**Bench-top master arm for remote manipulators**

**Who needs it, and why**
- Our crews drive remote manipulators from control cabins on site. With joysticks they can't feel contact, and they damage what they handle.
- We need a six-axis, force-reflecting master arm with a pistol grip. The operator moves the grip, the remote arm follows, and its load is felt in the hand.
- We build and repair our own equipment. A crew must be able to change a failed wrist drive on site with hand tools, without soldering or crimping.

**Volume**
- 30 a year.

**Use**
- Force at the grip: up to 17.8 N.
- Reach from shoulder to grip: at least 430 mm.
- Travel: at least 160° of swing at the base, 100° at the shoulder, 95° at the elbow and 100° about each of three wrist axes.
- Speed: at least 150°/s at base, shoulder and elbow, and 300°/s at the driven wrist axes.
- The hand should turn about the operator's own wrist.
- Controls on the grip: one for the index finger, one two-way and one push control for the thumb.

**Safety**
- With power cut or the plug pulled, shoulder and elbow may settle, but no faster than 100°/s.

**Place and environment**
- Stands on a bench without being bolted down, on at most 550 × 550 mm.
- 12.8 kg complete.
- Dry cabin, 0 to 55 °C.

**Must work with our control chassis**
- 48 V motor supply, 130 W in use.
- Five motor amplifiers of up to 3 A peak. They fall back to the rated current within three seconds.
- Six analogue inputs with a 10 V reference, and four digital inputs.
- One 25-pin D-sub connector, 5 A a pin, with its posts 47.04 mm apart.

---

**What 17.8 N at the hand asks of each joint**

1. **Lengths.** The upper arm is 188 mm and the forearm 214. The wrist point lies 98 below the forearm, and the grip 101 ahead of that point. With the elbow fully open, the grip is 486 mm from the shoulder in the arm's plane. The wrist stands 119 mm beside the base's axis and the grip 26 more, so the longest lever there is 507 mm, and the base must give 17.8 × 0.507 = 9.0 N m.

2. **The elbow motor stays in the turret.** A motor at the elbow would be simpler. But the shoulder would then carry the whole reach, 17.8 × 0.486 = 8.7 N m, before any of the arm's own weight. I drive the elbow through a parallelogram: a crank at the shoulder, a rod, and the forearm. The shoulder now carries only the upper arm's lever, 17.8 × 0.188 = 3.3 N m.

3. **Gears that the hand can drive backwards.** A motor of 0.25 N m peak needs 9.0 / (0.25 × 0.92) = 39:1. A single-start worm would do that in one stage, but the hand couldn't turn it back. Two spur stages, 75/15 and 112/14, give 40:1. The wrist uses the 75/15 pair twice, for 25:1 from a 0.11 N m motor.

| Joint | Needed, with estimated own weight | Peak given |
|---|---|---|
| Base | 9.0 N m | 9.2 |
| Shoulder | 3.3 + 1.9 = 5.2 | 9.2 |
| Elbow | 17.8 × 0.336 + 2.1 = 8.1 | 9.2 |
| Yaw | 17.8 × 0.104 + 0.6 = 2.45 | 2.53 |
| Pitch | 17.8 × 0.101 + 0.4 = 2.2 | 2.53 |

At 180°/s the base's motor with a hot winding takes 31.5 V for 3 A, 10.5 V of back EMF and about 3 V in the leads: 45 of the 48 V. The longer motors of shoulder and elbow take 12.6 V for 3 A, and 26 in all.

**Balancing half the arm**

4. Two steel ballasts, about 1.5 and 0.8 kg, sit in the tails of crank and upper arm. Full balance would need about twice that, and the mass target is tight. What stays unbalanced, about 2.1 N m at worst, is under the 2.9 N m that an arm motor gives continuously.

**The rod's shortest lever**

5. The rod's studs sit at radius 36. On the forearm's own axis, they would leave a lever of 36 × cos 65° = 15.2 mm at one end of the travel. Set 7° under that axis, they leave 36 × cos 58° = 19.1 mm, and the motor's peak puts 9.2 / 0.0191 = 480 N on the rod. Its 7.5 × 8 mm shank sees 8 MPa. The eyes run on needle bearings.

6. Both drives share one axis in a 102 mm drum. The elbow's sleeve turns round the shoulder's hollow shaft. Two bearings side by side at the sleeve's outer end take the arm's reaction. A 70 N lift against the open stop puts an estimated 860 N on each, against a static rating of 1040 N. This is still to be tested.

**Turning about the operator's wrist**

7. Yaw, pitch and roll meet in one point, 101 mm behind the grip. A roll shaft on that axis would run through the operator's wrist. Instead a half ring of 58 mm inner radius carries the grip at both ends and runs through a small carriage.

8. Eight 4 × 9 × 4 mm bearings on four eccentric pins guide the ring radially, and four more roll on its edges. The eccentrics are turned until the play is gone. The edge rollers stand 32 mm apart, so the pitch drive's peak loads them with 2.53 / 0.032 = 79 N.

9. There are five amplifiers and six axes. Roll has the smallest lever, so it is sensed but not driven.

**Wires through turning joints**

10. The wrist's leads pass through a 16 mm bore in the spindle and 7 mm bores at shoulder and elbow. Their in-line connectors are 5.6 mm across and pass every bore. Three free loops of 4.5 to 5 mm cable serve the wrist.

**Standing without bolts, settling without power**

11. A 457 mm square plate, 12 thick, would weigh 45.7² × 1.2 × 2.7 = 6.8 kg. Its weight alone would resist 13.0 N m, but the whole would come to 15.0 kg. So the plate is milled out from below to 6 mm, inside a rim 20 wide, and weighs 4.0 kg. A plain 6 mm plate would be lighter still, but on the same feet the carriage would hang 6 mm lower, and meet the bench sooner when the arm leans forward. Standing firm now depends on the arm's own weight. On feet 195 mm from the centre, the whole, if centred, resists 12.3 × 9.81 × 0.195 = 23.5 N m. A leaning arm takes off at most what stays unbalanced at elbow and shoulder, 2.1 + 1.9 = 4.0 N m. Standing beside the base's axis, it takes off an estimated 3.5 at right angles to that. Together that is √(4.0² + 3.5²) = 5.3, which leaves 18.2 N m. The peak force, pulling level at the highest grip position, 0.71 m, tips with 12.6 N m. A pull that also lifts can reach about 14, and there the arm's own weight helps.

12. A relay on the base's board shorts the shoulder and elbow motors whenever the enable line is dead, also with the plug out. With motors like the base's, the elbow would then sink at 2.1 / (0.083² / 8 × 40²) = 1.5 rad/s, about 87°/s before friction. At 100 °C their winding has 31.5 / 3 = 10.5 Ω instead of 8, and that becomes 115°/s. If the upper arm falls back meanwhile, as much as 50° from upright, the elbow would close at both speeds together: (2.1 + 1.9 × sin 50°) / (0.083² / 10.5 × 40²) = 3.4 rad/s, about 194°/s, or 148 with cold windings. So shoulder and elbow have motors 50 mm long instead of 28, under a deeper cover, with the same torque per ampere but 3.2 Ω instead of 8: 194 × 3.2 / 8 = 78°/s with hot windings. At 100°/s the shorted circuit could have 10.5 × 100 / 194 = 5.4 Ω. The hot winding has 4.2, which leaves 1.2 for brushes, leads and relay.

**Making 30 a year**

- Structure: 6061 aluminium, milled or turned from stock and anodised; the bench plate and the trigger stay bare. Thirty sets don't justify casting tools. Bearing seats that must line up are bored in one set-up where the shape allows.
- Spindle and roll ring: 7075, turned. The ring is hobbed, tumbled and chromed, since the hand works beside it.
- The three 112-tooth wheels: 42CrMo4, hobbed, with hardened teeth. First-stage wheels and wrist shafts: the same steel, hobbed, with unhardened teeth. Pinions and rod studs: case-hardened 16MnCr5.
- Flat covers: 5052 sheet, laser-cut.
- Ballasts: S235, milled and zinc-plated.
- Grip shells and fairlead: PA12, printed from powder.
- Bought: motors, potentiometers, bearings, switches, the relay, connectors, glands and screws.

**Putting it together**

1. Fit bearings, spacers, fixed wheel, board and panel to the base.
2. Build the turret with its three drives. Lower its spindle into the bearings, tighten the locknut, and plug the leads into the board while the base is open.
3. Screw the base to the plate. Fit crank, rod, upper arm and forearm.
4. Wire each wrist unit on the bench. Pass the yaw unit's cable through the forearm, fit the unit, plug the cable in, and close the covers.
5. Add the pitch unit, then carriage, ring and grip. Set the eccentrics once the carriage cover is tight.

For service, a wrist unit comes off with its screws and dowels, and unplugs whole.

**Check against the brief**

- Force 17.8 N: not shown yet. The sums leave only 2% at the base and 3% at yaw, on estimated gear losses and weights. Both are to be tested with hot motors; if they fall short, they need a higher ratio, for which the speeds leave room.
- Reach 430 mm: met, 486.
- Travel: met joint by joint, with 180° at the base, 120° at the shoulder, 110° at the elbow and 120° at each wrist axis. With yaw turned inward, the pitch housing can touch the upper arm before the elbow is fully closed. With the forearm low, the carriage meets the plate's front edge or the bench before the shoulder reaches its forward stop. How much travel these poses leave must be worked out and put to the crews.
- Speed: met by calculation, 180 and 360°/s.
- Hand turns about the wrist: met, the three axes cross 101 mm behind the grip.
- Grip controls: met, with trigger, two-way rocker and button.
- Settling of shoulder and elbow under 100°/s: met by calculation, with up to 78 at the elbow and hot windings; to be tested with the relay fitted and the motors hot.
- Bench space: met, 457 × 457 mm. Standing unbolted: met by calculation, 18.2 N m against 14.
- Mass 12.8 kg: open. I estimate 12.3, only 4% under, so all parts and cables must be weighed before release.
- Chassis: met in steady use. All five motors at rated torque and full speed take about 80 W of the 130, and the connector fits. With all five at their peak, the hot windings alone take about 300 W. Whether the supply can give that for three seconds is a question for the buyer.
- 0 to 55 °C: to be tested. Finned clamps cool the base and wrist motors.
- Wrist change on site: met, with only screws, dowels and plugs to undo.
- 30 a year: met, without dedicated moulds or dies.

**Trade-offs and open points**

- A held contact fades within three seconds to what the rated torque leaves: about 2.7 N upward with the forearm level. I still have to ask the crews if that is enough.
- With the plug out, the wrist motors aren't shorted, so the grip swings freely. This stays open, as the brief lets only shoulder and elbow settle: yaw and pitch need brakes, unless the buyer allows the swing. Shorting their motors would only slow it.
- Pitch rises only 18°, to keep the operator's thumb off the yaw housing.

design.py (build123d, millimetres) builds the pieces and their assembly, and ends with product, the parts list, where each made piece names the folder of its shop programs. Its other words: bodies: what moves as one, the first standing still; joins: how the copies of a body hold; joints: a tree, each at 0 in the pose drawn; stops: copies that meet at the end of a range; loops: pins that close a linkage; couples: gears, screws, belts and cables; followers: pushed along until they touch; springs: their two ends; cables: drawn only; order: each copy with the way it comes from, and how far; show: about six seconds of the product at work; yearly: how many are made in a year; spec: the ratings, loads, sizes and flows of such a product; drives: what moves each axis; tools: tool points with their payload; tolerances: datums, sizes and fits that matter, by piece. Part 1 of 5:

FILE: design.py
"""Six-axis force-reflecting master arm with a pistol grip, on its bench plate."""

import functools
import math

from build123d import *


# ---------------------------------------------------------------- axes and pose
AZIMUTH, SHOULDER, FOREARM_DROOP, YAW, PITCH, ROLL = -5, 35, 33, 51.5, 53, -17
AZIMUTH_TRAVEL, SHOULDER_TRAVEL, ELBOW_TRAVEL, WRIST_TRAVEL = 180, 120, 110, 120
SHOULDER_MID, ELBOW_MID, PITCH_MID = 10, -10, 42  # middle of the travel
UPPER_ARM, FOREARM, WRIST_OFFSET, WRIST_DROP, PITCH_OFFSET = 188, 214, 119, 98, 69
CRANK, CRANK_LEAD = 36, 7  # the rod's studs lie that many degrees under the forearm's axis

# ---------------------------------------------------------------- standard parts
PITCH_OF = {1.6: 0.35, 2: 0.4, 2.5: 0.45, 3: 0.5, 4: 0.7, 5: 0.8}
CLEAR = {2: 2.4, 2.5: 2.9, 3: 3.4, 4: 4.5, 5: 5.5}  # ISO 273 medium
CAP_HEAD = {2: 3.8, 2.5: 4.5, 3: 5.5, 4: 7, 5: 8.5}  # ISO 4762
BUTTON_HEAD = {2.5: 4.7, 3: 5.7, 4: 7.6, 5: 9.5}  # ISO 7380
SUNK_HEAD = 2.24  # ISO 10642, times the thread
BEARINGS = {6805: (25, 37, 7), 6801: (12, 21, 5), 6800: (10, 19, 5), 624: (4, 13, 5), 684: (4, 9, 4)}
FLANGED, GUIDE = "F6801", "S684"  # a 6801 with a flange, and a stainless 684
BEARING_FLANGE, NEEDLES = (23, 1.1), (8, 12, 8)  # needles: HK0808
FINE = 0.75  # pitch of the fine threads
LINK_PIN, PIN, WRIST_PIN, STOP_PIN = 2.5, 3, 4, 6  # dowels and stop pins
TIGHT, LOOSE = ({d: round(d + fit, 2) for d in (LINK_PIN, PIN, WRIST_PIN, STOP_PIN)} for fit in (-0.02, 0.04))  # their reamed holes
KEY, KEY_DEPTH, CRANK_KEY = 3, 1.8, 8  # DIN 6885 A
BUMPER_D, BUMPER_H, BUMPER_SQUEEZE = {WRIST_PIN: 7, STOP_PIN: 10}, 3, 0.2  # by the pin that it sits on
STOP_SHANK, STOP_COLLAR, STOP_DEPTH = {WRIST_PIN: 5, STOP_PIN: 7}, {WRIST_PIN: 2, STOP_PIN: 2.5}, 5  # lengths, and the depth of a stop's way
EDGE = 0.6
DRILL_POINT = 0.3  # height of a 118 degree point, times the diameter
COVER = 2
SLIT = 1
GRIP_LOOP_D = 4.5  # the last of the wrist's three free loops
YAW_LOOP_D, PITCH_LOOP_D = 5, 4.5  # the other two are thin-jacketed, so that they bend on 3.5 diameters or more over their whole travel
GLAND, SMALL_GLAND = 10, 8  # fine threads of their glands
GLAND_DEPTH, GLAND_NUT, GLAND_H, ANGLE_GLAND = 4, 2.5, 9, (5.5, 52)  # angle gland: height and heading of its cable
INLINE_D, INLINE_SOCKET, INLINE_PLUG, INLINE_NOSE = 5.6, 9, 6, 2.5  # the round connectors in the harness, which pass every bore on its way
HOLDER_WALL, HOLDER_LENGTH, HOLDER_GAP = 0.8, 4, 4.8  # their clips
INLINE_H = INLINE_D / 2 + HOLDER_WALL

# ---------------------------------------------------------------- gearing
# Levels of a drive are measured from the inner face of the wall that carries its motor.
MODULE_1, MODULE_2, BACKLASH = 0.4, 0.5, 0.03
PINION_TEETH, FIRST_TEETH, MAIN_PINION_TEETH, MAIN_TEETH = 15, 75, 14, 112  # main drives 40:1; the wrist has the first pair twice, 25:1
SENSOR_TEETH, RING_TEETH, ROLL_TEETH = 20, 250, 30
SHIFT = dict.fromkeys((PINION_TEETH, MAIN_PINION_TEETH, SENSOR_TEETH), 0.3) | dict.fromkeys((FIRST_TEETH, MAIN_TEETH), -0.3)  # profile shift, by the count of teeth
FIRST_CENTRES = MODULE_1 * (PINION_TEETH + FIRST_TEETH) / 2
MAIN_CENTRES = MODULE_2 * (MAIN_PINION_TEETH + MAIN_TEETH) / 2
SENSOR_CENTRES = MODULE_2 * (SENSOR_TEETH + MAIN_TEETH) / 2
ROLL_CENTRES = MODULE_2 * (RING_TEETH + ROLL_TEETH) / 2
MOTOR_WALL, MOTOR_PILOT, MOTOR_CIRCLE, MOTOR_SHAFT, MOTOR_SHAFT_LENGTH = 5.5, 12, 22, 3, 12
ARM_MOTOR, LONG_MOTOR, WRIST_MOTOR = (44, 28), (44, 50), (30, 32)  # diameter, length; shoulder and elbow have the long one
PINION_LEVEL, FIRST_LEVEL, PINION_HUB, PINION_SET, MOTOR_FLAT = (1.5, 6.5), (2, 5.5), -3, (1.6, -0.8), 1.2
PRESS, WHEEL_PRESS, BEARING_PRESS, SLIP = 0.03, 0.03, 0.01, 0.02  # a first wheel carries its torque by the fit, H7/u6
SQUARE_PLAY = 0.05  # a square clocks its hub, which is then clamped endwise and has no backlash
NEAR_BEARING = 1  # level of the face of the pinion shaft's bearing in the motor wall
POT_D, POT_LENGTH, POT_PILOT, POT_SHAFT, POT_SHAFT_LENGTH, CLEAT_RADIUS = 22.2, 14, 19.05, 3.175, 19, 14.5  # servo mount, size 09
SENSOR_GEAR_LENGTH, ROLL_GEAR_LENGTH, SENSOR_FACE, SENSOR_BORE, SENSOR_HUB, SENSOR_SET = 12, 7.5, 3, 3.2, 8, (2, 2.3)

# ---------------------------------------------------------------- bench plate and base (z from the top of the plate)
PLATE, PLATE_T, FOOT_D, FOOT_H, FOOT_AT = 457, 12, 20, 4, 195
PLATE_SKIN, PLATE_POCKET = 6, (416, 75)  # the pocket under the plate: width, and a corner radius that leaves the feet their lands
FLANGE_W, FLANGE_T, BASE_W, BASE_D, BASE_H = 136, 10, 106, 108, 49
FLANGE_HOLES = [(x, y) for x in (-60.5, 60.5) for y in (-45, 45)]
BASE_WALL, BASE_FRONT_WALL, BASE_ROOM, BASE_BOSS_R = 3, 13.5, 34.5, 26
GEAR_ROOM_R, GEAR_ROOM_Z, AZIMUTH_STOP_R, AZIMUTH_STOP_Z = 41, 37, 45, 44
SPINDLE_BEARINGS, SPINDLE_END, SPINDLE_BORE, SPINDLE_PILOT, SPINDLE_SCREW_R = (13, 30.5), 7.5, 16, 20, 19
SPINDLE_JOURNAL, PRELOAD_SPACER, PRELOAD_RIB = 25 - SLIP, (25.4, 28), (33.2, 1.2)  # g6; bore and outside; diameter and width
AZIMUTH_WHEEL, AZIMUTH_WHEEL_SCREW_R, AZIMUTH_WHEEL_HOLE = (39, 45), 21.8, 5.5
PANEL_W, PANEL_Z, PANEL_T, PANEL_WINDOW = 76, (2, 39.5), 5, (-25, 25, 7, 30)
PANEL_SCREWS = [(x, z) for x in (-33, 33) for z in (6.5, 35)]
ROCKER_Z, ROCKER_HOLE, PANEL_SKIN, LAMP_AT = 17, (19, 12.7), 1.5, (20, 20)
DSUB_Y, DSUB_Z, DSUB_POSTS, DSUB_DEPTH = 2, 24, 47.04, 6.3  # D-sub, shell size B
BOARD_W, BOARD_Z, BOARD_T, SOCKET_ROW, SOCKET_HEIGHT = 82, (2, 32), 1.6, -16, 3.6  # height: times the pitch
RELAY, RELAY_AT = (6, 10, 5.7), (-33, 0)  # size, and place from the D-sub
SOCKET_KINDS = {"Motor socket": (2, 2.5), "Wrist motor socket": (4, 2.5), "Sensor socket": (4, 1.25), "Wrist signal socket": (10, 1.25), "Panel socket": (4, 2)}  # ways, pitch
SOCKETS = {  # one for each cable: kind, and place from the D-sub
    "wrist signal": ("Wrist signal socket", -31, SOCKET_ROW), "wrist motor": ("Wrist motor socket", -16, SOCKET_ROW),
    **{f"{axis} motor": ("Motor socket", -4.8 + 8.6 * k, SOCKET_ROW) for k, axis in enumerate(("elbow", "azimuth", "shoulder"))},
    **{f"{axis} sensor": ("Sensor socket", 20.8 + 8 * k, SOCKET_ROW) for k, axis in enumerate(("elbow", "shoulder", "azimuth"))},
    "panel": ("Panel socket", 34, 3),
}

# ---------------------------------------------------------------- turntable, gear case and column
TABLE_R, TABLE_Z, TABLE_T = 52, 50, 7
TABLE_TOP = TABLE_Z + TABLE_T
TABLE_POCKET, TABLE_POCKET_DEPTH = (37, 0, 70, 20), 4.5  # under the side that carries nothing: radius, middle, sweep and width
GEAR_CASE_H, GEAR_CASE_R, GEAR_CASE_EDGE, GEAR_CASE_HALF = 32, 50, -2, 37.5
AZIMUTH_MOTOR = (-30, 0)
AZIMUTH_POT_ANGLE, AZIMUTH_CLEAT_ANGLES = 226, (160, 340)
GEAR_CASE_SCREWS, GEAR_CASE_PINS = [(-7, 32), (-8, -14.5), (-37, -27.5)], [(-7, 25), (-12, -7)]
COLUMN_H, COLUMN_X, COLUMN_HALF, COLUMN_FLANGE, COLUMN_WEB = 149, (-14, 20), 45, 7, 3
COLUMN_Y = COLUMN_HALF - COLUMN_FLANGE / 2
COLUMN_SCREWS = [(x, y) for x in (-8, 14) for y in (-COLUMN_Y, COLUMN_Y)]
COLUMN_PINS = [(3, -COLUMN_Y), (3, COLUMN_Y)]
MAIN_SINK, WRIST_SINK = (58, 54, 24.8, 10, 5), (50, 42, 19, 16, 8)  # over the fins, at their roots; radius, length and seat of the clamp screw
FINS, FIN, FIN_GAP, SINK_NOTCH = 5, 2.4, 2, 7
SINK_H = FINS * FIN + (FINS - 1) * FIN_GAP

# ---------------------------------------------------------------- shoulder (x along its axis)
DRUM_R, DRUM_X, DRUM_FLOOR = 51, (6, 36), 27.5
BOX_X, BOX_HALF, BOX_HIGH, BOX_WALL = -52, 52, 28, 2
HOOD_X, HOOD_Z, HOOD_GROOVES = -23.5, 22, (25, 122)  # the finned hood on the box; diameter and sweep of its grooves' cutter
MOTOR_PLATE_X = DRUM_X[0] - MOTOR_WALL
SHOULDER_MOTOR_Y, SHOULDER_POT_ANGLE, SHOULDER_STOP_R, SHOULDER_STOP_X, STOP_BOSS = 27.2, 23, 19, 12.8, 12
PLATE_SCREWS = [(s * y, z) for s in (-1, 1) for y, z in ((17, 41.5), (37, -26))]
PLATE_PINS = [(0, 45), (0, -45)]
BOX_SCREWS = [(y, z) for y in (-46.5, 46.5) for z in (-22.5, 22.5)]
COLUMN_COVER_Z, COLUMN_COVER_T = (-83, -28.5), 1.5
COLUMN_COVER_SCREWS = [(y, z) for y in (-COLUMN_Y, COLUMN_Y) for z in (-76, -44)]
SHOULDER_WHEEL, ELBOW_WHEEL = (13.5, 19.5), (20.5, 26.5)
SHAFT_BEARING_X, SHAFT_END, SHAFT_BORE, CRANK_KEY_X, CRANK_NUT_X = 2.5, 78, 7, 42.5, 49
SLEEVE_END, HUB_SPACER, HUB_RECESS = 58, 1, 27  # the elbow's sleeve reaches into the upper arm's hub
ARM_HUB_X = SLEEVE_END + HUB_SPACER
ARM_SQUARE, SQUARE_TURN = 10, 2  # the square that drives the upper arm, and its angle from a tooth of the wheel
WAVE_SPRING, WAVE_ROOM, WAVE_FREE = (16.1, 20.7, 0.3), 1, 2.2  # bore, outside, thickness; fitted and free height
HUB_R, CRANK_X, CRANK_WEIGHT_X, CRANK_WEIGHT_R = 56, (37, 53), 24, 140
ARM_X, ARM_WEIGHT_R, ARM_ROOT, ELBOW_R = (54, 79.5), 154, (25, 50), 12.7
ARM_NUT_X, ARM_WEB_X, ARM_FRONT, ARM_CHANNEL, ARM_COVER_Z, ELBOW_STOP_R = 72, 72, -15, 12, 58, 42
ARM_POCKET_X, ARM_SKIN_X, ARM_FLOOR_X, ARM_WINDOW, NUT_ROOM_R = 69, 76, 75.5, (2.5, 24, 34), 13
COLUMN_PLUG, ARM_PLUG_Z = (6, -75), 95  # where the wrist's harness parts
ARM_COVER_SCREWS = [(-10, 68), (17, 68), (-10, 140), (11.5, 140), (9.8, 171)]
BALLASTS = {"crank": (64.5, CRANK_WEIGHT_R, 27), "arm": (106, ARM_WEIGHT_R, 22.5)}  # inner edge, the weight's radius, thickness
BALLAST_PLAY, BALLAST_WALL, BALLAST_POST_D, BALLAST_POST_AT, BALLAST_GRIP, RIB = 0.3, 2, 12, 28, 12, 3
CAP_R, CAP_BOSS_R, CAP_FLANGE, CAP_H, CAP_SCREW_R, CAP_SCREW_ANGLE = 54.5, 44, 4.5, 9.5, 48.5, 113
ROD_X, ROD_EYE, ROD_SHANK = (63, 71), 8.5, 7.5
ARM_RELIEF, ARM_RELIEF_R = -14, 5  # the arm's face behind the rod's shank, and its blend into the way of the eye
ARM_POCKET_Z = -40  # the edge of the weight's pocket, which leaves a rib under the way of the eye
STUD_SHANK, STUD_COLLAR, CLIP = (10, 12), 12, (6, 12, 0.7, 5.3)  # diameter and length; DIN 6799: groove, outside, thickness, gap
ELBOW_BEARINGS, ELBOW_PIN_HEAD, ELBOW_PILOT_END, ELBOW_PIN_END, ELBOW_HEX, ELBOW_THREAD = (63, 74), 60.7, 84, 92, 14, 10
FAIRLEAD_X, FAIRLEAD_BORE, FAIRLEAD_WALL, FAIRLEAD_GAP, FAIRLEAD_TAIL = (59.2, 65), 6.4, 1, 0.5, (9, 16)

# ---------------------------------------------------------------- forearm and wrist
FOREARM_X, FOREARM_KNEE, FOREARM_EDGE, FOREARM_CHANNEL, FOREARM_ROOF = (80, 104), 108, 3, 13, 3
EAR_T, EAR_LENGTH, EAR_TOP, YOKE_T = 3, 25, -3, 5
CASE_HALF, CASE_Y, CASE_H, CASE_WALL = 19, (-19, 51), 35, 3
CASE_END = CASE_H - MOTOR_WALL
CASE_MID = CASE_H / 2 - MOTOR_WALL
CASE_SCREW_X, CASE_SCREW_Z, CASE_CABLE_Z, EAR_SCREW = 10, 21.5, 6, (37, 22)
WRIST_WHEEL, WRIST_POT, BLOCK_Z, WRIST_BEARINGS, BLOCK_BOSS_D, BLOCK_PLAY = (7.5, 12.5), (13.5, 17), 17, (17, 26.5), 26, 0.03
WRIST_HUB, WRIST_STOP_R, WRIST_LAND = (32.5, 44), 9.5, (7, 3.5, 7.2)
WRIST_SQUARE, WRIST_SHAFT_END, HUB_SCREW_SEAT = 8.5, 39.5, 1
WRIST_POT_D, WRIST_POT_BORE, WRIST_POT_FLAT, WRIST_POT_SCREWS, WRIST_POT_LEAD = 26, 14, 6.3, [(-11, 11), (11, 11)], (-9.5, 20)
PARTITION, WIRING_BACK, LEAD_GROOVE, SENSOR_PLUG, SENSOR_PLUG_Y = 2, 46, (3.2, 1.2), (11, 7, 4), 41  # the wiring room behind the gears
EAR_PINS = [(EAR_SCREW[0] + s * 6.5, EAR_SCREW[1]) for s in (-1, 1)]  # in the inner ear
FOOT_SCREW, FOOT_PIN, MOTOR_LEAD = 36, 44, (9, 39)
CASE_SOCKET = {"yaw": (2, CASE_CABLE_Z + 1), "pitch": (0, CASE_CABLE_Z)}
DUCT_Y, DUCT_BODY, DUCT_W, DUCT_H, DUCT_TAB, DUCT_Z, DUCT_SCREWS, DUCT_GLAND_Y = (-17, 48), (-10, 41), 14, 10, 3, 7, (-13.5, 44), -3
DUCT_WAY, DUCT_ROOF, DUCT_PLUG_Y, GROMMET_D, GROMMET_Y = 10.5, 2, 15, 8, 34.5
WRIST_SINK_GAP, MAIN_SINK_GAP = 9.5, 6
PORT, PORT_DEPTH, PORT_CUPS, PORT_FLANGE, PLUG_NOSE, PLUG_LENGTH, ARM_PLUG_D = 8, 5, 2.5, 0.8, 3, 8, 6.8  # the yaw unit's socket and its plug
BRACKET_HALF, BRACKET_TAIL, BRACKET_CLAMP_X = 10, 21, 14
LINK_HUB_R, LINK_BAR_HALF, LINK_FOOT_HALF, LINK_FOOT_T, LINK_FOOT_X = 15, 7, 15, 6.5, (-60, -48)
LINK_SCREWS = [(-53, -10.5), (-53, 10.5)]
LINK_PINS = [(-52.5, -5), (-52.5, 5)]

# ---------------------------------------------------------------- roll ring, carriage and grip
RING_Y, RING_W, RING_IN, RING_OUT, RING_FACE, RING_FLAT, RING_END = -101, 16, 58, 61.5, 5, 61, 9
RING_EDGE = 0.3  # chamfer of its edges and of the ends of its teeth
RING_SCREWS = [(4.5, RING_Y - 5), (4.5, RING_Y + 5)]
ROLLER_D, ROLLER_Y, ROLLER_ANGLES, ECCENTRIC, ROLLER_NUT = BEARINGS[684][1], 3.7, (16, 10), 0.2, 9.8  # y: a bearing's inner face, from the ring's middle
THRUST_ANGLE, THRUST_PIN_D, THRUST_PIN_END, THRUST_LOCK_R, ROLLER_PLAY = 15.5, 5, 71.5, 68, 0.01  # end and lock: radii about the ring's centre
THRUST_BUSH_D, THRUST_BUSH_BORE, THRUST_FLANGE, THRUST_END_PLAY = 4.005, 2.4, 0.8, 0.1  # k5 in its bearing
CARRIAGE_X, CARRIAGE_HALF, CARRIAGE_BOX_X, CARRIAGE_BOX_HALF, CARRIAGE_Y = -44, 23.5, -82, 15, (-123, -82.5)
CARRIAGE_ROOM = (RING_Y - RING_W / 2 - 0.3, RING_Y + RING_W / 2 + 0.3)
CARRIAGE_SCREWS, CARRIAGE_WAY, CARRIAGE_PORT = [(-48, 0), (-77.5, 10.5)], (-76.7, -9.7), (-75.5, -8)
ROLL_POT_D, ROLL_POT_Y, ROLLER_ROOM, CARRIAGE_WAY_D, CARRIAGE_PORT_DEPTH = 12.7, (-120.5, -103.2), ROLLER_D + 1.2, 4.2, 8.5
GRIP_X = 26
HEAD_W, HEAD_Y, HEAD_Z, HEAD_WALL, HEAD_FACET = 33, (-131, -85), (51, 89), 3, (5, 7.5)
LUG_X, LUG_Y, LUG_FLOOR, LUG_PORT = -6, (-120, -90), 66, (2, 76)
HEAD_PLUG = (8.5, -111.4, 72)  # the roll loop's connector, and the floor of its passage
HEAD_SCREWS = [(x, y) for x in (GRIP_X - 13, GRIP_X + 13) for y in (-124, -104)]
THUMB_ROCKER_Z, THUMB_ROCKER_HOLE, THUMB_BUTTON, THUMB_BUTTON_D = 72, (23, 11), (35, 58.5), 7
THUMB_ROCKER_SCREW, THUMB_ROCKER_EAR = 14.2, 3
SPINE_T, SPINE_FOOT, SPINE_SCREWS, SHELL_SCREWS = 7, 5, (RING_Y - 4, RING_Y + 4), [(-99, -42), (-99, 10)]
SPINE_FRONT = RING_Y - RING_W / 2
GRIP_ROWS = [(-80, -129, -77, 29), (-62, -122, -72, 29), (-44, -117, -69, 30), (-20, -116, -68, 30),
             (4, -118, -70, 30), (24, -122, -73, 30), (40, -124, -77, 30), (51, -126, -82, 31)]  # z, front, back, width
GRIP_WALL, GRIP_BUTT, GRIP_RIBS, GRIP_RIB = 2.5, ((-72, -65.5), (-126, -74)), 13, 0.25
TRIGGER_PIVOT, TRIGGER_T, TRIGGER_TRAVEL, TRIGGER_SLOT = (-124, 56), 8, 9, (-129.5, -118)
TRIGGER_BACK, TRIGGER_STOP_Z = -120, 39.5
SHELL_SLOT_BACK, SHELL_SLOT_Z = -115.5, 12  # the trigger's slot in the shells ends behind their front wall
SPRING_Z, SPRING_D, SPRING_WIRE, SPRING_COILS, SPRING_FREE, SPRING_SEAT = 45.5, 4.5, 0.5, 10, 23, 2
SPRING_LENGTH = SPINE_FRONT - TRIGGER_BACK + 2 * SPRING_SEAT
SNAP_Z, SNAP_SCREWS, SNAP_H, SNAP_PLUNGER = 26, 7.5, 4.8, 2.2

ADD, CUT, KEEP = Mode.ADD, Mode.SUBTRACT, Mode.INTERSECT
X, Y, Z = Vector(1, 0, 0), Vector(0, 1, 0), Vector(0, 0, 1)
STANDING = (Align.CENTER, Align.CENTER, Align.MIN)


# ---------------------------------------------------------------- places worked out from the sizes
def polar(radius, angle, centre=(0, 0)):
    return centre[0] + radius * math.cos(math.radians(angle)), centre[1] + radius * math.sin(math.radians(angle))


def circle_of(radius, count, first=0, centre=(0, 0)):
    return [polar(radius, first + 360 * k / count, centre) for k in range(count)]


def heading(a, b):
    return math.degrees(math.atan2(b[1] - a[1], b[0] - a[0]))


def cluster_of(motor, side):
    """The pinion shaft of a main drive lies at its centre distances from the joint and from the motor."""
    reach = math.hypot(*motor)
    swing = math.degrees(math.acos((reach**2 + MAIN_CENTRES**2 - FIRST_CENTRES**2) / (2 * reach * MAIN_CENTRES)))
    return polar(MAIN_CENTRES, heading((0, 0), motor) + side * swing)


def motor_screws(motor, cluster):
    return circle_of(MOTOR_CIRCLE / 2, 4, heading(motor, cluster) + 45, motor)


AZIMUTH_CLUSTER = cluster_of(AZIMUTH_MOTOR, -1)
AZIMUTH_POT = polar(SENSOR_CENTRES, AZIMUTH_POT_ANGLE)
AZIMUTH_CLEATS = [polar(CLEAT_RADIUS, a, AZIMUTH_POT) for a in AZIMUTH_CLEAT_ANGLES]
AZIMUTH_WALL_Z = TABLE_TOP + GEAR_CASE_H - MOTOR_WALL
AZIMUTH_BEARING_Z = TABLE_TOP - BEARINGS[6800][2]
DRUM_MOTORS = {"shoulder": (-SHOULDER_MOTOR_Y, 0), "elbow": (SHOULDER_MOTOR_Y, 0)}
DRUM_CLUSTERS = {"shoulder": cluster_of(DRUM_MOTORS["shoulder"], -1), "elbow": cluster_of(DRUM_MOTORS["elbow"], 1)}
DRUM_POTS = {"shoulder": polar(SENSOR_CENTRES, 270 - SHOULDER_POT_ANGLE), "elbow": polar(SENSOR_CENTRES, 270 + SHOULDER_POT_ANGLE)}
SHARED_CLEAT = (0, DRUM_POTS["elbow"][1] + math.sqrt(CLEAT_RADIUS**2 - DRUM_POTS["elbow"][0] ** 2))
DRUM_CLEATS = [SHARED_CLEAT, *((2 * y, 2 * z - SHARED_CLEAT[1]) for y, z in DRUM_POTS.values())]
CAP_SCREWS = circle_of(CAP_SCREW_R, 3, CAP_SCREW_ANGLE)
FOREARM_MID, FOREARM_END = sum(FOREARM_X) / 2, -FOREARM + CASE_Y[1]
FOREARM_BEND = heading((0, 0), (-FOREARM_END - FOREARM_KNEE, WRIST_OFFSET - FOREARM_MID))
ROLLERS = [polar(r, 180 + s * a) for r, a in zip((RING_IN - ROLLER_D / 2 - ROLLER_PLAY, RING_OUT + ROLLER_D / 2 + ROLLER_PLAY), ROLLER_ANGLES) for s in (-1, 1)]
HEAD_X = (GRIP_X - HEAD_W / 2, GRIP_X + HEAD_W / 2)
BRACKET_Z = (WRIST_DROP + CASE_MID - WRIST_HUB[1], WRIST_DROP + CASE_MID - WRIST_HUB[0])
BRACKET_FOOT_X = -PITCH_OFFSET + CASE_H / 2
LINK_X = (-PITCH_OFFSET - CASE_MID + WRIST_HUB[0], -PITCH_OFFSET - CASE_MID + WRIST_HUB[1])
STUD, STUD_MID = polar(CRANK, 180 + CRANK_LEAD), 180 + CRANK_LEAD + ELBOW_MID
THRUST_R, THRUST_Y = (RING_IN + RING_OUT) / 2, RING_W / 2 + ROLLER_D / 2 + ROLLER_PLAY
THRUST_HEADINGS = [180 + s * THRUST_ANGLE for s in (-1, 1)]
ROLLER_PINS = [polar(ECCENTRIC, heading((0, 0), p) - 90, p) for p in ROLLERS]  # each eccentric in the middle of its throw


def along_forearm(distance, aside=0):
    """A point of the bent part of the forearm, measured from the knee."""
    return polar(aside, FOREARM_BEND, polar(distance, FOREARM_BEND - 90, (FOREARM_MID, -FOREARM_KNEE)))


FOREARM_COVER_SCREWS = [(FOREARM_MID - 4.5, -21), (FOREARM_MID + 4.5, -64), (FOREARM_MID - 4.5, -94), along_forearm(36, 4.5)]


# ---------------------------------------------------------------- sketching and features
def facing(axis, at):
    """The sketch plane square to an axis, with (y, z), (x, z) or (x, y) as its coordinates. The one for y faces -y."""
    return {"x": Plane.YZ.offset(at), "y": Plane.XZ.offset(-at), "z": Plane.XY.offset(at)}[axis]


def on(axis, at, points):
    """The points of such a plane, in space."""
    return [{"x": (at, u, v), "y": (u, at, v), "z": (u, v, at)}[axis] for u, v in points]


def span(u0, u1, v0, v1, radius=0, mode=ADD):
    with Locations(((u0 + u1) / 2, (v0 + v1) / 2)):
        RectangleRounded(abs(u1 - u0), abs(v1 - v0), radius, mode=mode) if radius else Rectangle(abs(u1 - u0), abs(v1 - v0), mode=mode)


def discs(points, radius, mode=ADD):
    with Locations(*points):
        Circle(radius, mode=mode)


def outline(*points, mode=ADD):
    area = sum(a[0] * b[1] - b[0] * a[1] for a, b in zip(points, points[1:] + points[:1]))
    Polygon(*(points if area > 0 else points[::-1]), align=None, mode=mode)


def slot(a, b, width, mode=ADD):
    SlotCenterPoint(((a[0] + b[0]) / 2, (a[1] + b[1]) / 2), b, width, mode=mode)


def arc_slot(radius, middle, travel, width, centre=(0, 0), mode=ADD):
    SlotArc(Edge.make_three_point_arc(*(polar(radius, middle + s * travel / 2, centre) for s in (-1, 0, 1))), width, mode=mode)


def round_off(sketch, points, radius):
    """Rounds the corners of a sketch that lie nearest the points."""
    fillet([sketch.vertices().sort_by_distance((*p, 0))[0] for p in points], radius)


def millable(radius):
    """Leaves of a pocket's sketch what a cutter a little under that radius reaches."""
    offset(amount=-radius)
    offset(amount=radius)


def edges_at(part, axis, at):
    """The outer edges of the flat faces at that place."""
    return [e for f in part.faces().filter_by(axis).filter_by_position(axis, at - 0.01, at + 0.01) for e in f.outer_wire().edges()]


def mouths(points, into, depth=0):
    return Locations(*(Location(Plane(Vector(p) + into * depth, z_dir=into)) for p in points))


def bored(points, into, d, depth, lead_in=0, mode=CUT):
    with mouths(points, into):
        Cylinder(d / 2, depth, align=STANDING, mode=mode)
        if lead_in:
            Cone(d / 2 + lead_in, d / 2, lead_in, align=STANDING, mode=CUT)


def drilled(points, into, d, depth):
    bored(points, into, d, depth)
    with mouths(points, into, depth):
        Cone(d / 2, 0, DRILL_POINT * d, align=STANDING, mode=CUT)


def tapped(points, into, size, depth):
    drilled(points, into, size - PITCH_OF[size], depth + 2 * PITCH_OF[size])
    bored(points, into, size, depth)


def fine_tapped(points, into, size, depth, core):
    """A fine thread in a flat-bottomed core hole."""
    bored(points, into, size - FINE, core)
    bored(points, into, size, depth)


def pinned(points, into, d, depth):
    """A blind reamed hole."""
    drilled(points, into, round(d - 0.2, 1), depth + 0.6)
    bored(points, into, d, depth)


def countersunk(points, into, size, depth):
    bored(points, into, CLEAR[size], depth, (SUNK_HEAD * size - CLEAR[size]) / 2)


def counterbored(points, into, size, seat, depth):
    bored(points, into, CLEAR[size], depth)
    bored(points, into, math.ceil(CAP_HEAD[size] + 0.4), seat)


def bearing_seat(points, into, number, depth=None, through=0):
    """A seat with a lead-in. Its floor touches the outer ring only."""
    width = BEARINGS[number][2]
    bored(points, into, seat_of(number), depth or width, 0.3)
    bored(points, into, lip_of(number), through or width + 0.4)


def seat_of(number):
    return round(BEARINGS[number][1] - BEARING_PRESS, 2)  # N7


def lip_of(number):
    return {6805: 34, 6801: 18, 6800: 16, 624: 10.5, 684: 7}[number]


def shoulder_of(number):
    return {6805: 28.6, 6801: 14.8, 6800: 12.8, 684: 5.5}[number]


def motor_seat(axis, at, into, motor, cluster, number=624):
    """Pilot, screws and the pinion shaft's bearing in a motor wall, cut from its inner face."""
    depth = BEARINGS[number][2] - NEAR_BEARING
    bored(on(axis, at, [motor]), into, MOTOR_PILOT, MOTOR_WALL)
    countersunk(on(axis, at, motor_screws(motor, cluster)), into, 3, MOTOR_WALL)
    bearing_seat(on(axis, at, [cluster]), into, number, depth, depth + 0.4)


def flanged_seats(point, into, first, second, length):
    """One bore for a pair of flanged bearings, back to back, with the depths of their outer faces."""
    (flange, thickness), far = BEARING_FLANGE, Vector(point) + into * length
    bored([point], into, flange + 0.2, first + thickness)
    bored([Vector(point) + into * (first + thickness)], into, seat_of(6801), length, 0.3)
    if length - second + thickness > 0.01:
        bored([far], -into, flange + 0.2, length - second + thickness)
    bored([Vector(point) + into * (second - thickness)], -into, seat_of(6801), 1, 0.3)


def half_section(profile):
    """The section of a turned piece: corners (r, z), (r, z, chamfer) or (r, z, 0, radius)."""
    with BuildSketch() as section:
        outline(*(p[:2] for p in profile))
        for p in profile:
            if len(p) == 3:
                chamfer(section.vertices().sort_by_distance((*p[:2], 0))[0], p[2])
            if len(p) == 4:
                round_off(section, [p[:2]], p[3])
    return Plane.XZ * section.sketch.face()


def turned(profile):
    revolve(half_section(profile), Axis.Z)


def sleeve_profile(bore, outside, length, edge=0.2):
    return [(bore / 2, 0), (outside / 2, 0, edge), (outside / 2, length, edge), (bore / 2, length)]


def tip_r(module, teeth):
    return module * (teeth / 2 + 1 + SHIFT.get(teeth, 0))


def root_r(module, teeth):
    return tip_r(module, teeth) - 2.25 * module


def thread_end(d, pitch, shoulder, end):
    """Relief, thread and chamfer from a shoulder to the end of a turned piece."""
    way, root = math.copysign(1, end - shoulder), d / 2 - 0.8 * pitch
    relief = shoulder + way * 1.5
    return [(root, shoulder), (root, relief), (d / 2, relief), (d / 2, end, 0.7 * pitch)]


@functools.cache
def gear_outline(module, teeth):
    """Involute teeth of 20 degrees, with a tooth on +x."""
    pitch = module * teeth / 2
    base, root, tip = pitch * math.cos(math.radians(20)), root_r(module, teeth), tip_r(module, teeth)
    thickness = module * (math.pi / 2 + 2 * SHIFT.get(teeth, 0) * math.tan(math.radians(20))) - BACKLASH
    involute = lambda r: math.tan(a := math.acos(base / r)) - a
    half = lambda r: math.degrees(thickness / (2 * pitch) + involute(pitch) - involute(max(r, base)))
    foot, edges = max(root, base), []
    for k in range(teeth):
        middle, step = 360 * k / teeth, 360 / teeth
        rise, fall = ([polar(r, middle + s * half(r)) for r in (root, foot, (foot + tip) / 2, tip)] for s in (-1, 1))
        edges += [Edge.make_three_point_arc(*side[1:]) for side in (rise, fall)]
        edges += [Edge.make_line(*side[:2]) for side in (rise, fall) if foot > root]
        edges += [Edge.make_three_point_arc(rise[3], polar(tip, middle), fall[3]), Edge.make_line(fall[0], polar(root, middle + step - half(root)))]
    return Wire(edges)


def hobbed(module, teeth, z0, z1):
    """Replaces the rim of a turned blank by its teeth."""
    rim = root_r(module, teeth) - 0.3
    inside, outside = Wire.make_circle(rim), Wire.make_circle(rim + 5)
    extrude(Pos(0, 0, z0) * Face(outside, [inside]), z1 - z0, dir=Z, mode=CUT)
    extrude(Pos(0, 0, z0) * Face(gear_outline(module, teeth), [inside]), z1 - z0, dir=Z)


def keyseat(middle, length):
    slot((0, middle - (length - KEY) / 2), (0, middle + (length - KEY) / 2), KEY)


def stop_way(radius, middle, travel):
    """The way of a large stop pin. Its ends are the stops, a little past the joint's travel."""
    arc_slot(radius, middle, travel + 1 - math.degrees(1 / radius), BUMPER_D[STOP_PIN] + 1)


def hub_keyway_top(radius):
    return radius + KEY - KEY_DEPTH + 0.2


# ---------------------------------------------------------------- base
def make_bench_plate():
    with BuildPart() as plate:
        with BuildSketch():
            RectangleRounded(PLATE, PLATE, 2)
        extrude(amount=PLATE_T)
        chamfer(edges_at(plate, Axis.Z, PLATE_T), EDGE)
        with BuildSketch():
            RectangleRounded(PLATE_POCKET[0], *PLATE_POCKET)
        extrude(amount=PLATE_T - PLATE_SKIN, mode=CUT)
        bored(on("z", 0, FLANGE_HOLES), Z, 5, PLATE_T)
    return plate.part


def make_base():
    inside, front = BASE_W / 2 - BASE_WALL, -BASE_D / 2
    with BuildPart() as base:
        with BuildSketch():
            RectangleRounded(BASE_W, BASE_D, 10)
        extrude(amount=BASE_H)
        chamfer(edges_at(base, Axis.Z, BASE_H), 0.8)
        with BuildSketch():
            RectangleRounded(FLANGE_W, BASE_D, 5)
        extrude(amount=FLANGE_T)
        bored(on("z", 0, FLANGE_HOLES), Z, CLEAR[5], FLANGE_T)
        # room for the board and the leads, round the spindle's boss
        with BuildSketch() as room:
            RectangleRounded(2 * inside, BASE_D - 2 * BASE_WALL, 7)
            span(-PANEL_W / 2 - 2, PANEL_W / 2 + 2, front, front + BASE_FRONT_WALL, mode=CUT)
            millable(4.1)
        extrude(amount=BASE_ROOM, mode=CUT)
        with BuildSketch():
            add(room.sketch)
            Circle(TABLE_R + 1, mode=CUT)  # its corners reach higher
            millable(4.1)
        extrude(amount=BASE_H - BASE_WALL, mode=CUT)
        for radius, start in ((BASE_BOSS_R - 3.5, SPINDLE_BEARINGS[0] - 1.5), (BASE_BOSS_R, SPINDLE_BEARINGS[1] - 1.5)):
            bored([(0, 0, start)], Z, 2 * radius, BASE_ROOM - start, mode=ADD)
        with BuildSketch():
            for s in (-1, 1):
                span(s * (BASE_W / 2 + 1), s * (FLANGE_W / 2 - RIB), -37, 37, 4.5)
        extrude(amount=FLANGE_T - RIB, mode=CUT)
        # gear room, and the way of the bumper, whose ends are the stops
        with BuildSketch(facing("z", GEAR_ROOM_Z)):
            Circle(GEAR_ROOM_R)
            arc_slot(GEAR_ROOM_R - 2, 0, 130, 17)
        extrude(amount=BASE_H, mode=CUT)
        with BuildSketch(facing("z", AZIMUTH_STOP_Z)):
            stop_way(AZIMUTH_STOP_R, 180, AZIMUTH_TRAVEL)
        extrude(amount=BASE_H, mode=CUT)
        bored([(0, 0, GEAR_ROOM_Z)], Z, 2 * BASE_BOSS_R - 1, AZIMUTH_WHEEL[0] - GEAR_ROOM_Z, mode=ADD)
        bearing_seat([(0, 0, AZIMUTH_WHEEL[0])], -Z, 6805, AZIMUTH_WHEEL[0] - SPINDLE_BEARINGS[0], BASE_ROOM)
        tapped(on("z", AZIMUTH_WHEEL[0], circle_of(AZIMUTH_WHEEL_SCREW_R, 4, 45)), -Z, 3, 7)
        # seat of the front panel
        with BuildSketch(facing("y", front)):
            span(-PANEL_W / 2 - 0.1, PANEL_W / 2 + 0.1, PANEL_Z[0] - 0.1, PANEL_Z[1] + 0.1, 3.1)
        extrude(amount=-PANEL_T, mode=CUT)
        with BuildSketch(facing("y", front)):
            span(*PANEL_WINDOW, 4)
        extrude(amount=-BASE_FRONT_WALL, mode=CUT)
        tapped(on("y", front + PANEL_T, PANEL_SCREWS), Y, 3, 5.6)
        # rear-mounting cut-out for a D-sub of shell size B, sunk for its plug
        with BuildSketch(facing("x", BASE_W / 2)):
            span(DSUB_Y - 29, DSUB_Y + 29, DSUB_Z - 8.5, DSUB_Z + 8.5, 3)
        extrude(amount=1.5 - BASE_WALL, mode=CUT)
        with BuildSketch(facing("x", BASE_W / 2)):
            span(DSUB_Y - 20.5, DSUB_Y + 20.5, DSUB_Z - 5.5, DSUB_Z + 5.5, 3)
            discs([(DSUB_Y + s * DSUB_POSTS / 2, DSUB_Z) for s in (-1, 1)], CLEAR[3] / 2)
        extrude(amount=-BASE_WALL, mode=CUT)
    return base.part


def make_front_panel():
    with BuildPart() as panel:
        with BuildSketch():
            span(-PANEL_W / 2, PANEL_W / 2, *PANEL_Z, 3)
        extrude(amount=PANEL_T)
        with BuildSketch(facing("z", PANEL_SKIN)):
            span(*PANEL_WINDOW, 2)
        extrude(amount=PANEL_T, mode=CUT)
        with BuildSketch(), Locations((0, ROCKER_Z)):
            Rectangle(*ROCKER_HOLE)
            with GridLocations(ROCKER_HOLE[0] - 1.2, ROCKER_HOLE[1] - 1.2, 2, 2):
                Circle(1.1)  # corner reliefs
        extrude(amount=PANEL_T, mode=CUT)
        bored(on("z", 0, [LAMP_AT]), Z, 3, PANEL_T)
        countersunk(on("z", PANEL_T, PANEL_SCREWS), -Z, 3, PANEL_T)
    return panel.part


def make_junction_board():
    with BuildPart() as board:
        with BuildSketch():
            span(-BOARD_W / 2, BOARD_W / 2, BOARD_Z[0] - DSUB_Z, BOARD_Z[1] - DSUB_Z)
            discs([(s * DSUB_POSTS / 2, 0) for s in (-1, 1)], 1.6, CUT)  # the connector's board locks
        extrude(amount=BOARD_T)
    return board.part


SPINDLE_FLANGE = AZIMUTH_WHEEL[1] + 0.5
SPINDLE = [(SPINDLE_BORE / 2, SPINDLE_END, 0.5), *thread_end(24, 1, SPINDLE_BEARINGS[0] + 0.5, SPINDLE_END)[::-1], (SPINDLE_JOURNAL / 2, SPINDLE_BEARINGS[0] + 0.5, 0.4),
           (SPINDLE_JOURNAL / 2, SPINDLE_BEARINGS[1] + 7), (shoulder_of(6805) / 2, SPINDLE_BEARINGS[1] + 7), (shoulder_of(6805) / 2, SPINDLE_FLANGE),
           (23.5, SPINDLE_FLANGE, 0.3), (23.5, TABLE_Z, 0.3), (SPINDLE_PILOT / 2 - 0.015, TABLE_Z), (SPINDLE_PILOT / 2 - 0.015, TABLE_TOP - 1, 0.5), (SPINDLE_BORE / 2, TABLE_TOP - 1, 0.5)]
SPINDLE_SCREWS = circle_of(SPINDLE_SCREW_R, 6, 30)


def make_spindle():
    with BuildPart() as spindle:
        turned(SPINDLE)
        countersunk(on("z", SPINDLE_FLANGE, SPINDLE_SCREWS), Z, 3, TABLE_Z - SPINDLE_FLANGE)
    return spindle.part


MAIN_TIP = tip_r(MODULE_2, MAIN_TEETH)
FIXED_WHEEL = [(16.75, SPINDLE_BEARINGS[1] + 7), (18.485, SPINDLE_BEARINGS[1] + 7, 0.3), (18.485, AZIMUTH_WHEEL[0]),
               (MAIN_TIP, AZIMUTH_WHEEL[0]), (MAIN_TIP, AZIMUTH_WHEEL[1]), (16.75, AZIMUTH_WHEEL[1], 0.3)]


def make_azimuth_wheel():
    with BuildPart() as wheel:
        turned(FIXED_WHEEL)
        hobbed(MODULE_2, MAIN_TEETH, *AZIMUTH_WHEEL)
        countersunk(on("z", AZIMUTH_WHEEL[1], circle_of(AZIMUTH_WHEEL_SCREW_R, 4, 45)), -Z, 3, AZIMUTH_WHEEL[1] - AZIMUTH_WHEEL[0])
        between_screws = [p for first in (15, 75) for p in circle_of(AZIMUTH_WHEEL_SCREW_R, 4, first)]
        bored(on("z", AZIMUTH_WHEEL[0], between_screws), Z, AZIMUTH_WHEEL_HOLE, AZIMUTH_WHEEL[1] - AZIMUTH_WHEEL[0])
    return wheel.part


# ---------------------------------------------------------------- turret
TURNTABLE = [(SPINDLE_PILOT / 2, TABLE_Z, 0.4), (TABLE_R, TABLE_Z, 0, 2.5), (TABLE_R, TABLE_TOP, 0, 3.5), (SPINDLE_PILOT / 2, TABLE_TOP, 0.4)]


def make_turntable():
    with BuildPart() as table:
        turned(TURNTABLE)
        bored(on("z", TABLE_Z, SPINDLE_SCREWS), Z, 3, TABLE_T)
        countersunk(on("z", TABLE_Z, COLUMN_SCREWS), Z, 4, TABLE_T)
        bored(on("z", TABLE_Z, GEAR_CASE_SCREWS), Z, 3, TABLE_T)
        bored(on("z", TABLE_Z, COLUMN_PINS + GEAR_CASE_PINS), Z, TIGHT[PIN], TABLE_T)
        bored([(-AZIMUTH_STOP_R, 0, TABLE_Z)], Z, TIGHT[STOP_PIN], TABLE_T)
        bearing_seat(on("z", TABLE_TOP, [AZIMUTH_CLUSTER]), -Z, 6800, through=TABLE_T)
        bored(on("z", TABLE_Z, [AZIMUTH_POT]), Z, POT_PILOT, TABLE_T)
        bored(on("z", TABLE_Z, AZIMUTH_CLEATS), Z, 2, TABLE_T)
        with BuildSketch(facing("z", TABLE_Z)):
            arc_slot(*TABLE_POCKET)
        extrude(amount=TABLE_POCKET_DEPTH, mode=CUT)
    return table.part


def make_azimuth_gear_case():
    roof = GEAR_CASE_H - MOTOR_WALL
    with BuildPart() as case:
        with BuildSketch() as plan:
            Circle(GEAR_CASE_R)
            span(-GEAR_CASE_R, GEAR_CASE_EDGE, -GEAR_CASE_HALF, GEAR_CASE_HALF, mode=KEEP)
            Circle(9, mode=CUT)
            round_off(plan, [(GEAR_CASE_EDGE, s * GEAR_CASE_HALF) for s in (-1, 1)], 3)
        extrude(amount=GEAR_CASE_H)
        # rooms of the first stage and the potentiometer
        with BuildSketch():
            discs([AZIMUTH_MOTOR], 15.5)
            discs([AZIMUTH_CLUSTER], tip_r(MODULE_1, FIRST_TEETH) + 0.7)
            discs([AZIMUTH_POT], 11.8)
            discs(AZIMUTH_CLEATS, 4.5)
            offset(amount=2)
            offset(amount=-2)
        extrude(amount=roof, mode=CUT)
        with BuildSketch():
            slot(AZIMUTH_CLEATS[1], (5, AZIMUTH_CLEATS[1][1]), 7)
        extrude(amount=12, mode=CUT)
        motor_seat("z", roof, Z, AZIMUTH_MOTOR, AZIMUTH_CLUSTER)
        counterbored(on("z", GEAR_CASE_H, GEAR_CASE_SCREWS), -Z, 3, 3, GEAR_CASE_H)
        pinned(on("z", 0, GEAR_CASE_PINS), Z, LOOSE[PIN], 5)
    return case.part


def motor_plate_outline(sketch, grown=0):
    Circle(DRUM_R + grown)
    span(-BOX_HALF - grown, BOX_HALF + grown, -BOX_HIGH - grown, BOX_HIGH + grown, 4)
    round_off(sketch, [(s * math.sqrt(DRUM_R**2 - BOX_HIGH**2), z) for s in (-1, 1) for z in (-BOX_HIGH, BOX_HIGH)], 4.5 - grown)

def make_column():
    inner = COLUMN_HALF - COLUMN_FLANGE
    with BuildPart() as column:
        with BuildSketch(facing("x", COLUMN_X[0])):
            span(-COLUMN_HALF, COLUMN_HALF, -COLUMN_H, 0)
        extrude(amount=COLUMN_X[1] - COLUMN_X[0])
        with BuildSketch(facing("x", DRUM_X[0])) as neck:
            span(-COLUMN_HALF, COLUMN_HALF, -COLUMN_H, 0)
            Circle(DRUM_R)
            round_off(neck, [(s * COLUMN_HALF, -math.sqrt(DRUM_R**2 - COLUMN_HALF**2)) for s in (-1, 1)], 8.5)
        extrude(amount=COLUMN_X[1] - DRUM_X[0])
        with BuildSketch(facing("x", COLUMN_X[0])) as room:
            motor_plate_outline(room, 0.3)
        extrude(amount=DRUM_X[0] - COLUMN_X[0], mode=CUT)
        bored([(DRUM_X[0], 0, 0)], X, 2 * DRUM_R, DRUM_X[1] - DRUM_X[0], mode=ADD)
        with BuildSketch(facing("x", COLUMN_X[0])) as channel:
            span(-inner, inner, -COLUMN_H, -BOX_HIGH)
            Circle(DRUM_R, mode=CUT)
            round_off(channel, [(s * inner, -BOX_HIGH) for s in (-1, 1)], 4.5)
        extrude(amount=COLUMN_X[1] - COLUMN_WEB - COLUMN_X[0], mode=CUT)
        with BuildSketch(facing("x", COLUMN_X[0])):
            span(-inner, inner, -COLUMN_H, -BOX_HIGH)
        extrude(amount=DRUM_X[0] - COLUMN_X[0], mode=CUT)
        with BuildSketch(facing("x", COLUMN_X[0])):
            span(RIB - COLUMN_HALF, COLUMN_HALF - RIB, 14 - COLUMN_H, COLUMN_COVER_Z[0], 8.3)  # thinner between the screws
        extrude(amount=COLUMN_X[1] - COLUMN_WEB - COLUMN_X[0], mode=CUT)
        # gear room
        with BuildSketch(facing("x", DRUM_X[0])):
            Circle(DRUM_R - RIB)
            discs(PLATE_SCREWS + PLATE_PINS, 5, CUT)
            millable(4.5)
        extrude(amount=DRUM_FLOOR - DRUM_X[0], mode=CUT)
        with BuildSketch(facing("x", DRUM_FLOOR)):
            for middle, length in ((90, 40), (270, 178)):
                arc_slot(30.5, middle, length, 18)
        extrude(amount=DRUM_X[1] - RIB - 0.5 - DRUM_FLOOR, mode=CUT)
        bearing_seat([(DRUM_FLOOR, 0, 0)], X, 6805, through=DRUM_X[1] - DRUM_FLOOR)
        bearing_seat(on("x", DRUM_FLOOR, DRUM_CLUSTERS.values()), X, 624)
        tapped(on("x", DRUM_X[0], PLATE_SCREWS), X, 4, 8)
        pinned(on("x", DRUM_X[0], PLATE_PINS), X, TIGHT[PIN], 7)
        tapped(on("x", COLUMN_X[0], COLUMN_COVER_SCREWS), X, 3, 6)
        tapped(on("z", -COLUMN_H, COLUMN_SCREWS), Z, 4, 10)
        pinned(on("z", -COLUMN_H, COLUMN_PINS), Z, LOOSE[PIN], 5)
    return column.part


def make_column_cover():
    with BuildPart() as cover:
        with BuildSketch():
            span(-COLUMN_HALF, COLUMN_HALF, *COLUMN_COVER_Z, 2)
            discs(COLUMN_COVER_SCREWS, CLEAR[3] / 2, CUT)
        extrude(amount=COLUMN_COVER_T)
    return cover.part


TAIL_SEAT = BEARINGS[6801][1] + SLIP


def make_motor_plate():
    face = DRUM_X[0]
    with BuildPart() as plate:
        with BuildSketch(facing("x", face)) as side:
            motor_plate_outline(side)
        extrude(amount=-MOTOR_WALL)
        bored([(face, 0, 0)], -X, TAIL_SEAT, face - SHAFT_BEARING_X + WAVE_ROOM, 0.5)  # the tail bearing slides in it, on a wave spring
        bored([(face, 0, 0)], -X, WAVE_SPRING[0] - 0.6, MOTOR_WALL)
        for axis, motor in DRUM_MOTORS.items():
            motor_seat("x", face, -X, motor, DRUM_CLUSTERS[axis])
        bored(on("x", face, DRUM_POTS.values()), -X, POT_PILOT, MOTOR_WALL)
        bored(on("x", face, DRUM_CLEATS), -X, 2, MOTOR_WALL)
        bored(on("x", face, BOX_SCREWS), -X, 3, MOTOR_WALL)
        bored([(face, 0, SHOULDER_STOP_R)], X, STOP_BOSS, SHOULDER_STOP_X - face, mode=ADD)  # carries the shoulder's stop
        bored([(SHOULDER_STOP_X, 0, SHOULDER_STOP_R)], -X, TIGHT[STOP_PIN], SHOULDER_STOP_X - MOTOR_PLATE_X)
        bored(on("x", face, PLATE_PINS), -X, LOOSE[PIN], MOTOR_WALL)
        countersunk(on("x", MOTOR_PLATE_X, PLATE_SCREWS), X, 4, MOTOR_WALL)
    return plate.part


BOX_SCREW_SEAT = MOTOR_PLATE_X + 5 - 30


HOOD_R, HOOD_ROOT = DRUM_R - HOOD_Z, DRUM_R - HOOD_Z - FIN_GAP
HOOD_SLOTS = [HOOD_X + FIN + k * (FIN + FIN_GAP) for k in range(FINS)]


def make_motor_cover():
    with BuildPart() as cover:
        with BuildSketch(facing("x", BOX_X)):
            span(-BOX_HALF, BOX_HALF, -BOX_HIGH, BOX_HIGH, 4)
        extrude(amount=MOTOR_PLATE_X - BOX_X)
        chamfer(edges_at(cover, Axis.X, BOX_X), 1)
        with BuildSketch(facing("x", HOOD_X)) as hood:
            discs([(0, HOOD_Z)], HOOD_R)
            span(-BOX_HALF + 4, BOX_HALF - 4, -BOX_HIGH, BOX_HIGH)
            round_off(hood, [(s * HOOD_R, BOX_HIGH) for s in (-1, 1)], 4.5)
        extrude(amount=MOTOR_PLATE_X - HOOD_X)
        for x in HOOD_SLOTS:
            with BuildSketch(facing("x", x)):
                arc_slot(HOOD_ROOT + HOOD_GROOVES[0] / 2, 90, *HOOD_GROOVES[::-1], (0, HOOD_Z))
            extrude(amount=FIN_GAP, mode=CUT)
        with BuildSketch(facing("x", MOTOR_PLATE_X)):
            RectangleRounded(2 * (BOX_HALF - BOX_WALL), 2 * (BOX_HIGH - BOX_WALL), 21)
        extrude(amount=BOX_X + BOX_WALL - MOTOR_PLATE_X, mode=CUT)
        bored([(MOTOR_PLATE_X, 0, HOOD_Z)], -X, 2 * (HOOD_ROOT - BOX_WALL), MOTOR_PLATE_X - HOOD_X - BOX_WALL)
        # opening toward the column, for the potentiometers and the leads
        with BuildSketch(facing("x", MOTOR_PLATE_X)):
            span(-31, 31, -BOX_HIGH, -10)
        extrude(amount=COLUMN_X[0] - MOTOR_PLATE_X, mode=CUT)
        counterbored(on("x", BOX_X, BOX_SCREWS), X, 3, BOX_SCREW_SEAT - BOX_X, MOTOR_PLATE_X - BOX_X)
    return cover.part


def sink_profile(motor, sink):
    profile = [(motor[0] / 2 + 0.01, 0, 0.3)]
    for k in range(FINS):
        z = k * (FIN + FIN_GAP)
        profile += [(sink[1] / 2, z)] * (k > 0) + [(sink[0] / 2, z), (sink[0] / 2, z + FIN)] + [(sink[1] / 2, z + FIN)] * (k < FINS - 1)
    return profile + [(motor[0] / 2 + 0.01, SINK_H, 0.3)]


def make_heat_sink(motor, sink):
    outside, _, radius, length, seat = sink
    with BuildPart() as ring:
        turned(sink_profile(motor, sink))
        with BuildSketch():
            span(-SLIT / 2, SLIT / 2, 0, outside)
        extrude(amount=SINK_H, mode=CUT)
        with BuildSketch(facing("x", -seat)):
            slot((radius, SINK_H / 2), (outside, SINK_H / 2), SINK_NOTCH)  # the open seat of the clamp screw's head
        extrude(amount=-outside, mode=CUT)
        bored([(-seat, radius, SINK_H / 2)], X, CLEAR[3], seat)
        if sink is MAIN_SINK:
            tapped([(0, radius, SINK_H / 2)], X, 3, length - seat + 1)  # blind
        else:
            bored([(0, radius, SINK_H / 2)], X, 3, outside)
    return ring.part


def make_azimuth_heat_sink():
    return make_heat_sink(ARM_MOTOR, MAIN_SINK)


def make_wrist_heat_sink():
    return make_heat_sink(WRIST_MOTOR, WRIST_SINK)


# ---------------------------------------------------------------- gears and shafts
PINION_ROOT = round(root_r(MODULE_1, PINION_TEETH), 1)
MOTOR_PINION = [(MOTOR_SHAFT / 2, PINION_HUB, 0.3), (PINION_ROOT, PINION_HUB, 0.2), (PINION_ROOT, PINION_LEVEL[0]), (tip_r(MODULE_1, PINION_TEETH), PINION_LEVEL[0]),
                (tip_r(MODULE_1, PINION_TEETH), PINION_LEVEL[1]), (MOTOR_SHAFT / 2, PINION_LEVEL[1])]
FIRST_WHEEL = [(2, NEAR_BEARING), (shoulder_of(684) / 2, NEAR_BEARING), (shoulder_of(684) / 2, FIRST_LEVEL[0]), (tip_r(MODULE_1, FIRST_TEETH), FIRST_LEVEL[0]), (tip_r(MODULE_1, FIRST_TEETH), FIRST_LEVEL[1]), (2, FIRST_LEVEL[1], 0.2)]
PINION_SPANS = {"azimuth": (AZIMUTH_WALL_Z - AZIMUTH_WHEEL[1] - 0.5, AZIMUTH_WALL_Z - AZIMUTH_WHEEL[0] + 0.5),
                "shoulder": (SHOULDER_WHEEL[0] - DRUM_X[0] - 0.5, SHOULDER_WHEEL[1] - DRUM_X[0] + 0.5),
                "elbow": (ELBOW_WHEEL[0] - DRUM_X[0] - 0.5, ELBOW_WHEEL[1] - DRUM_X[0] + 0.5),
                "wrist": (WRIST_WHEEL[0] - 0.5, WRIST_WHEEL[1] + 0.5)}


def sensor_gear_profile(teeth, length):
    bore, hub, tip = SENSOR_BORE / 2, SENSOR_HUB / 2, tip_r(MODULE_2, teeth)
    return [(bore, 0, 0.3), (hub, 0, 0.2), (hub, length - SENSOR_FACE), (tip, length - SENSOR_FACE), (tip, length), (bore, length)]


def make_gear(profile, module, teeth, z0, z1, set_screw=None):
    with BuildPart() as gear:
        turned(profile)
        hobbed(module, teeth, z0, z1)
        if set_screw:
            size, level = set_screw
            bored([(0, 0, level)], X, size, SENSOR_HUB)
    return gear.part


def make_motor_pinion():
    return make_gear(MOTOR_PINION, MODULE_1, PINION_TEETH, *PINION_LEVEL, PINION_SET)


def make_first_wheel():
    with BuildPart() as wheel:
        turned(FIRST_WHEEL)
        hobbed(MODULE_1, FIRST_TEETH, *FIRST_LEVEL)
        bored(on("z", FIRST_LEVEL[0], circle_of(8.5, 6)), Z, 6, FIRST_LEVEL[1])
    return wheel.part


def make_sensor_gear(teeth=SENSOR_TEETH, length=SENSOR_GEAR_LENGTH):
    return make_gear(sensor_gear_profile(teeth, length), MODULE_2, teeth, length - SENSOR_FACE, length, SENSOR_SET)


def make_roll_sensor_gear():
    return make_sensor_gear(ROLL_TEETH, ROLL_GEAR_LENGTH)


def pinion_of(kind):
    """Module and teeth of a pinion shaft, and its bearings at the motor wall and at the far end."""
    return (MODULE_1, PINION_TEETH, 684, 684) if kind == "wrist" else (MODULE_2, MAIN_PINION_TEETH, 624, 6800 if kind == "azimuth" else 624)


def pinion_shaft_seats(kind):
    """Diameter and ends of the journal, the seat of the first wheel, and the second journal."""
    (bore, _, near), (second, _, width) = (BEARINGS[number] for number in pinion_of(kind)[2:])
    far, step = {"wrist": BLOCK_Z, "azimuth": AZIMUTH_WALL_Z - TABLE_TOP}.get(kind, DRUM_FLOOR - DRUM_X[0]), NEAR_BEARING + 0.5
    return (bore, NEAR_BEARING - near + 0.2, step), (bore + WHEEL_PRESS, step, FIRST_LEVEL[1]), (second, far - 0.1, far + width - 0.2)


def pinion_shaft_profile(kind, stock=0):
    """The azimuth's pinion hangs below its second bearing, on a stouter shaft. Stock is left on the seats, to be ground off."""
    (journal, end, step), (seat, _, shoulder), (second, start, stop) = ((d / 2 + stock, z0, z1) for d, z0, z1 in pinion_shaft_seats(kind))
    (t0, t1), tip, neck = PINION_SPANS[kind], tip_r(*pinion_of(kind)[:2]), round(root_r(*pinion_of(kind)[:2]), 1)
    profile, pinion = [(0, end), (journal, end, 0.3 + stock), (journal, step), (seat, step), (seat, shoulder)], [(neck, t0), (tip, t0), (tip, t1)]
    if kind == "azimuth":
        return profile + [(4, shoulder), (4, start - 3.5), (6, start - 1.5), (6, start), (second, start), (second, stop), (neck, stop + second - neck), *pinion, (0, t1)]
    return profile + [(neck, shoulder), *pinion, (neck, t1), (neck, start), (second, start), (second, stop, 0.3 + stock), (0, stop)]


def make_pinion_shaft(kind):
    return make_gear(pinion_shaft_profile(kind), *pinion_of(kind)[:2], *PINION_SPANS[kind])


SQUARE_X = (ARM_HUB_X - 0.3, ARM_NUT_X - 1)
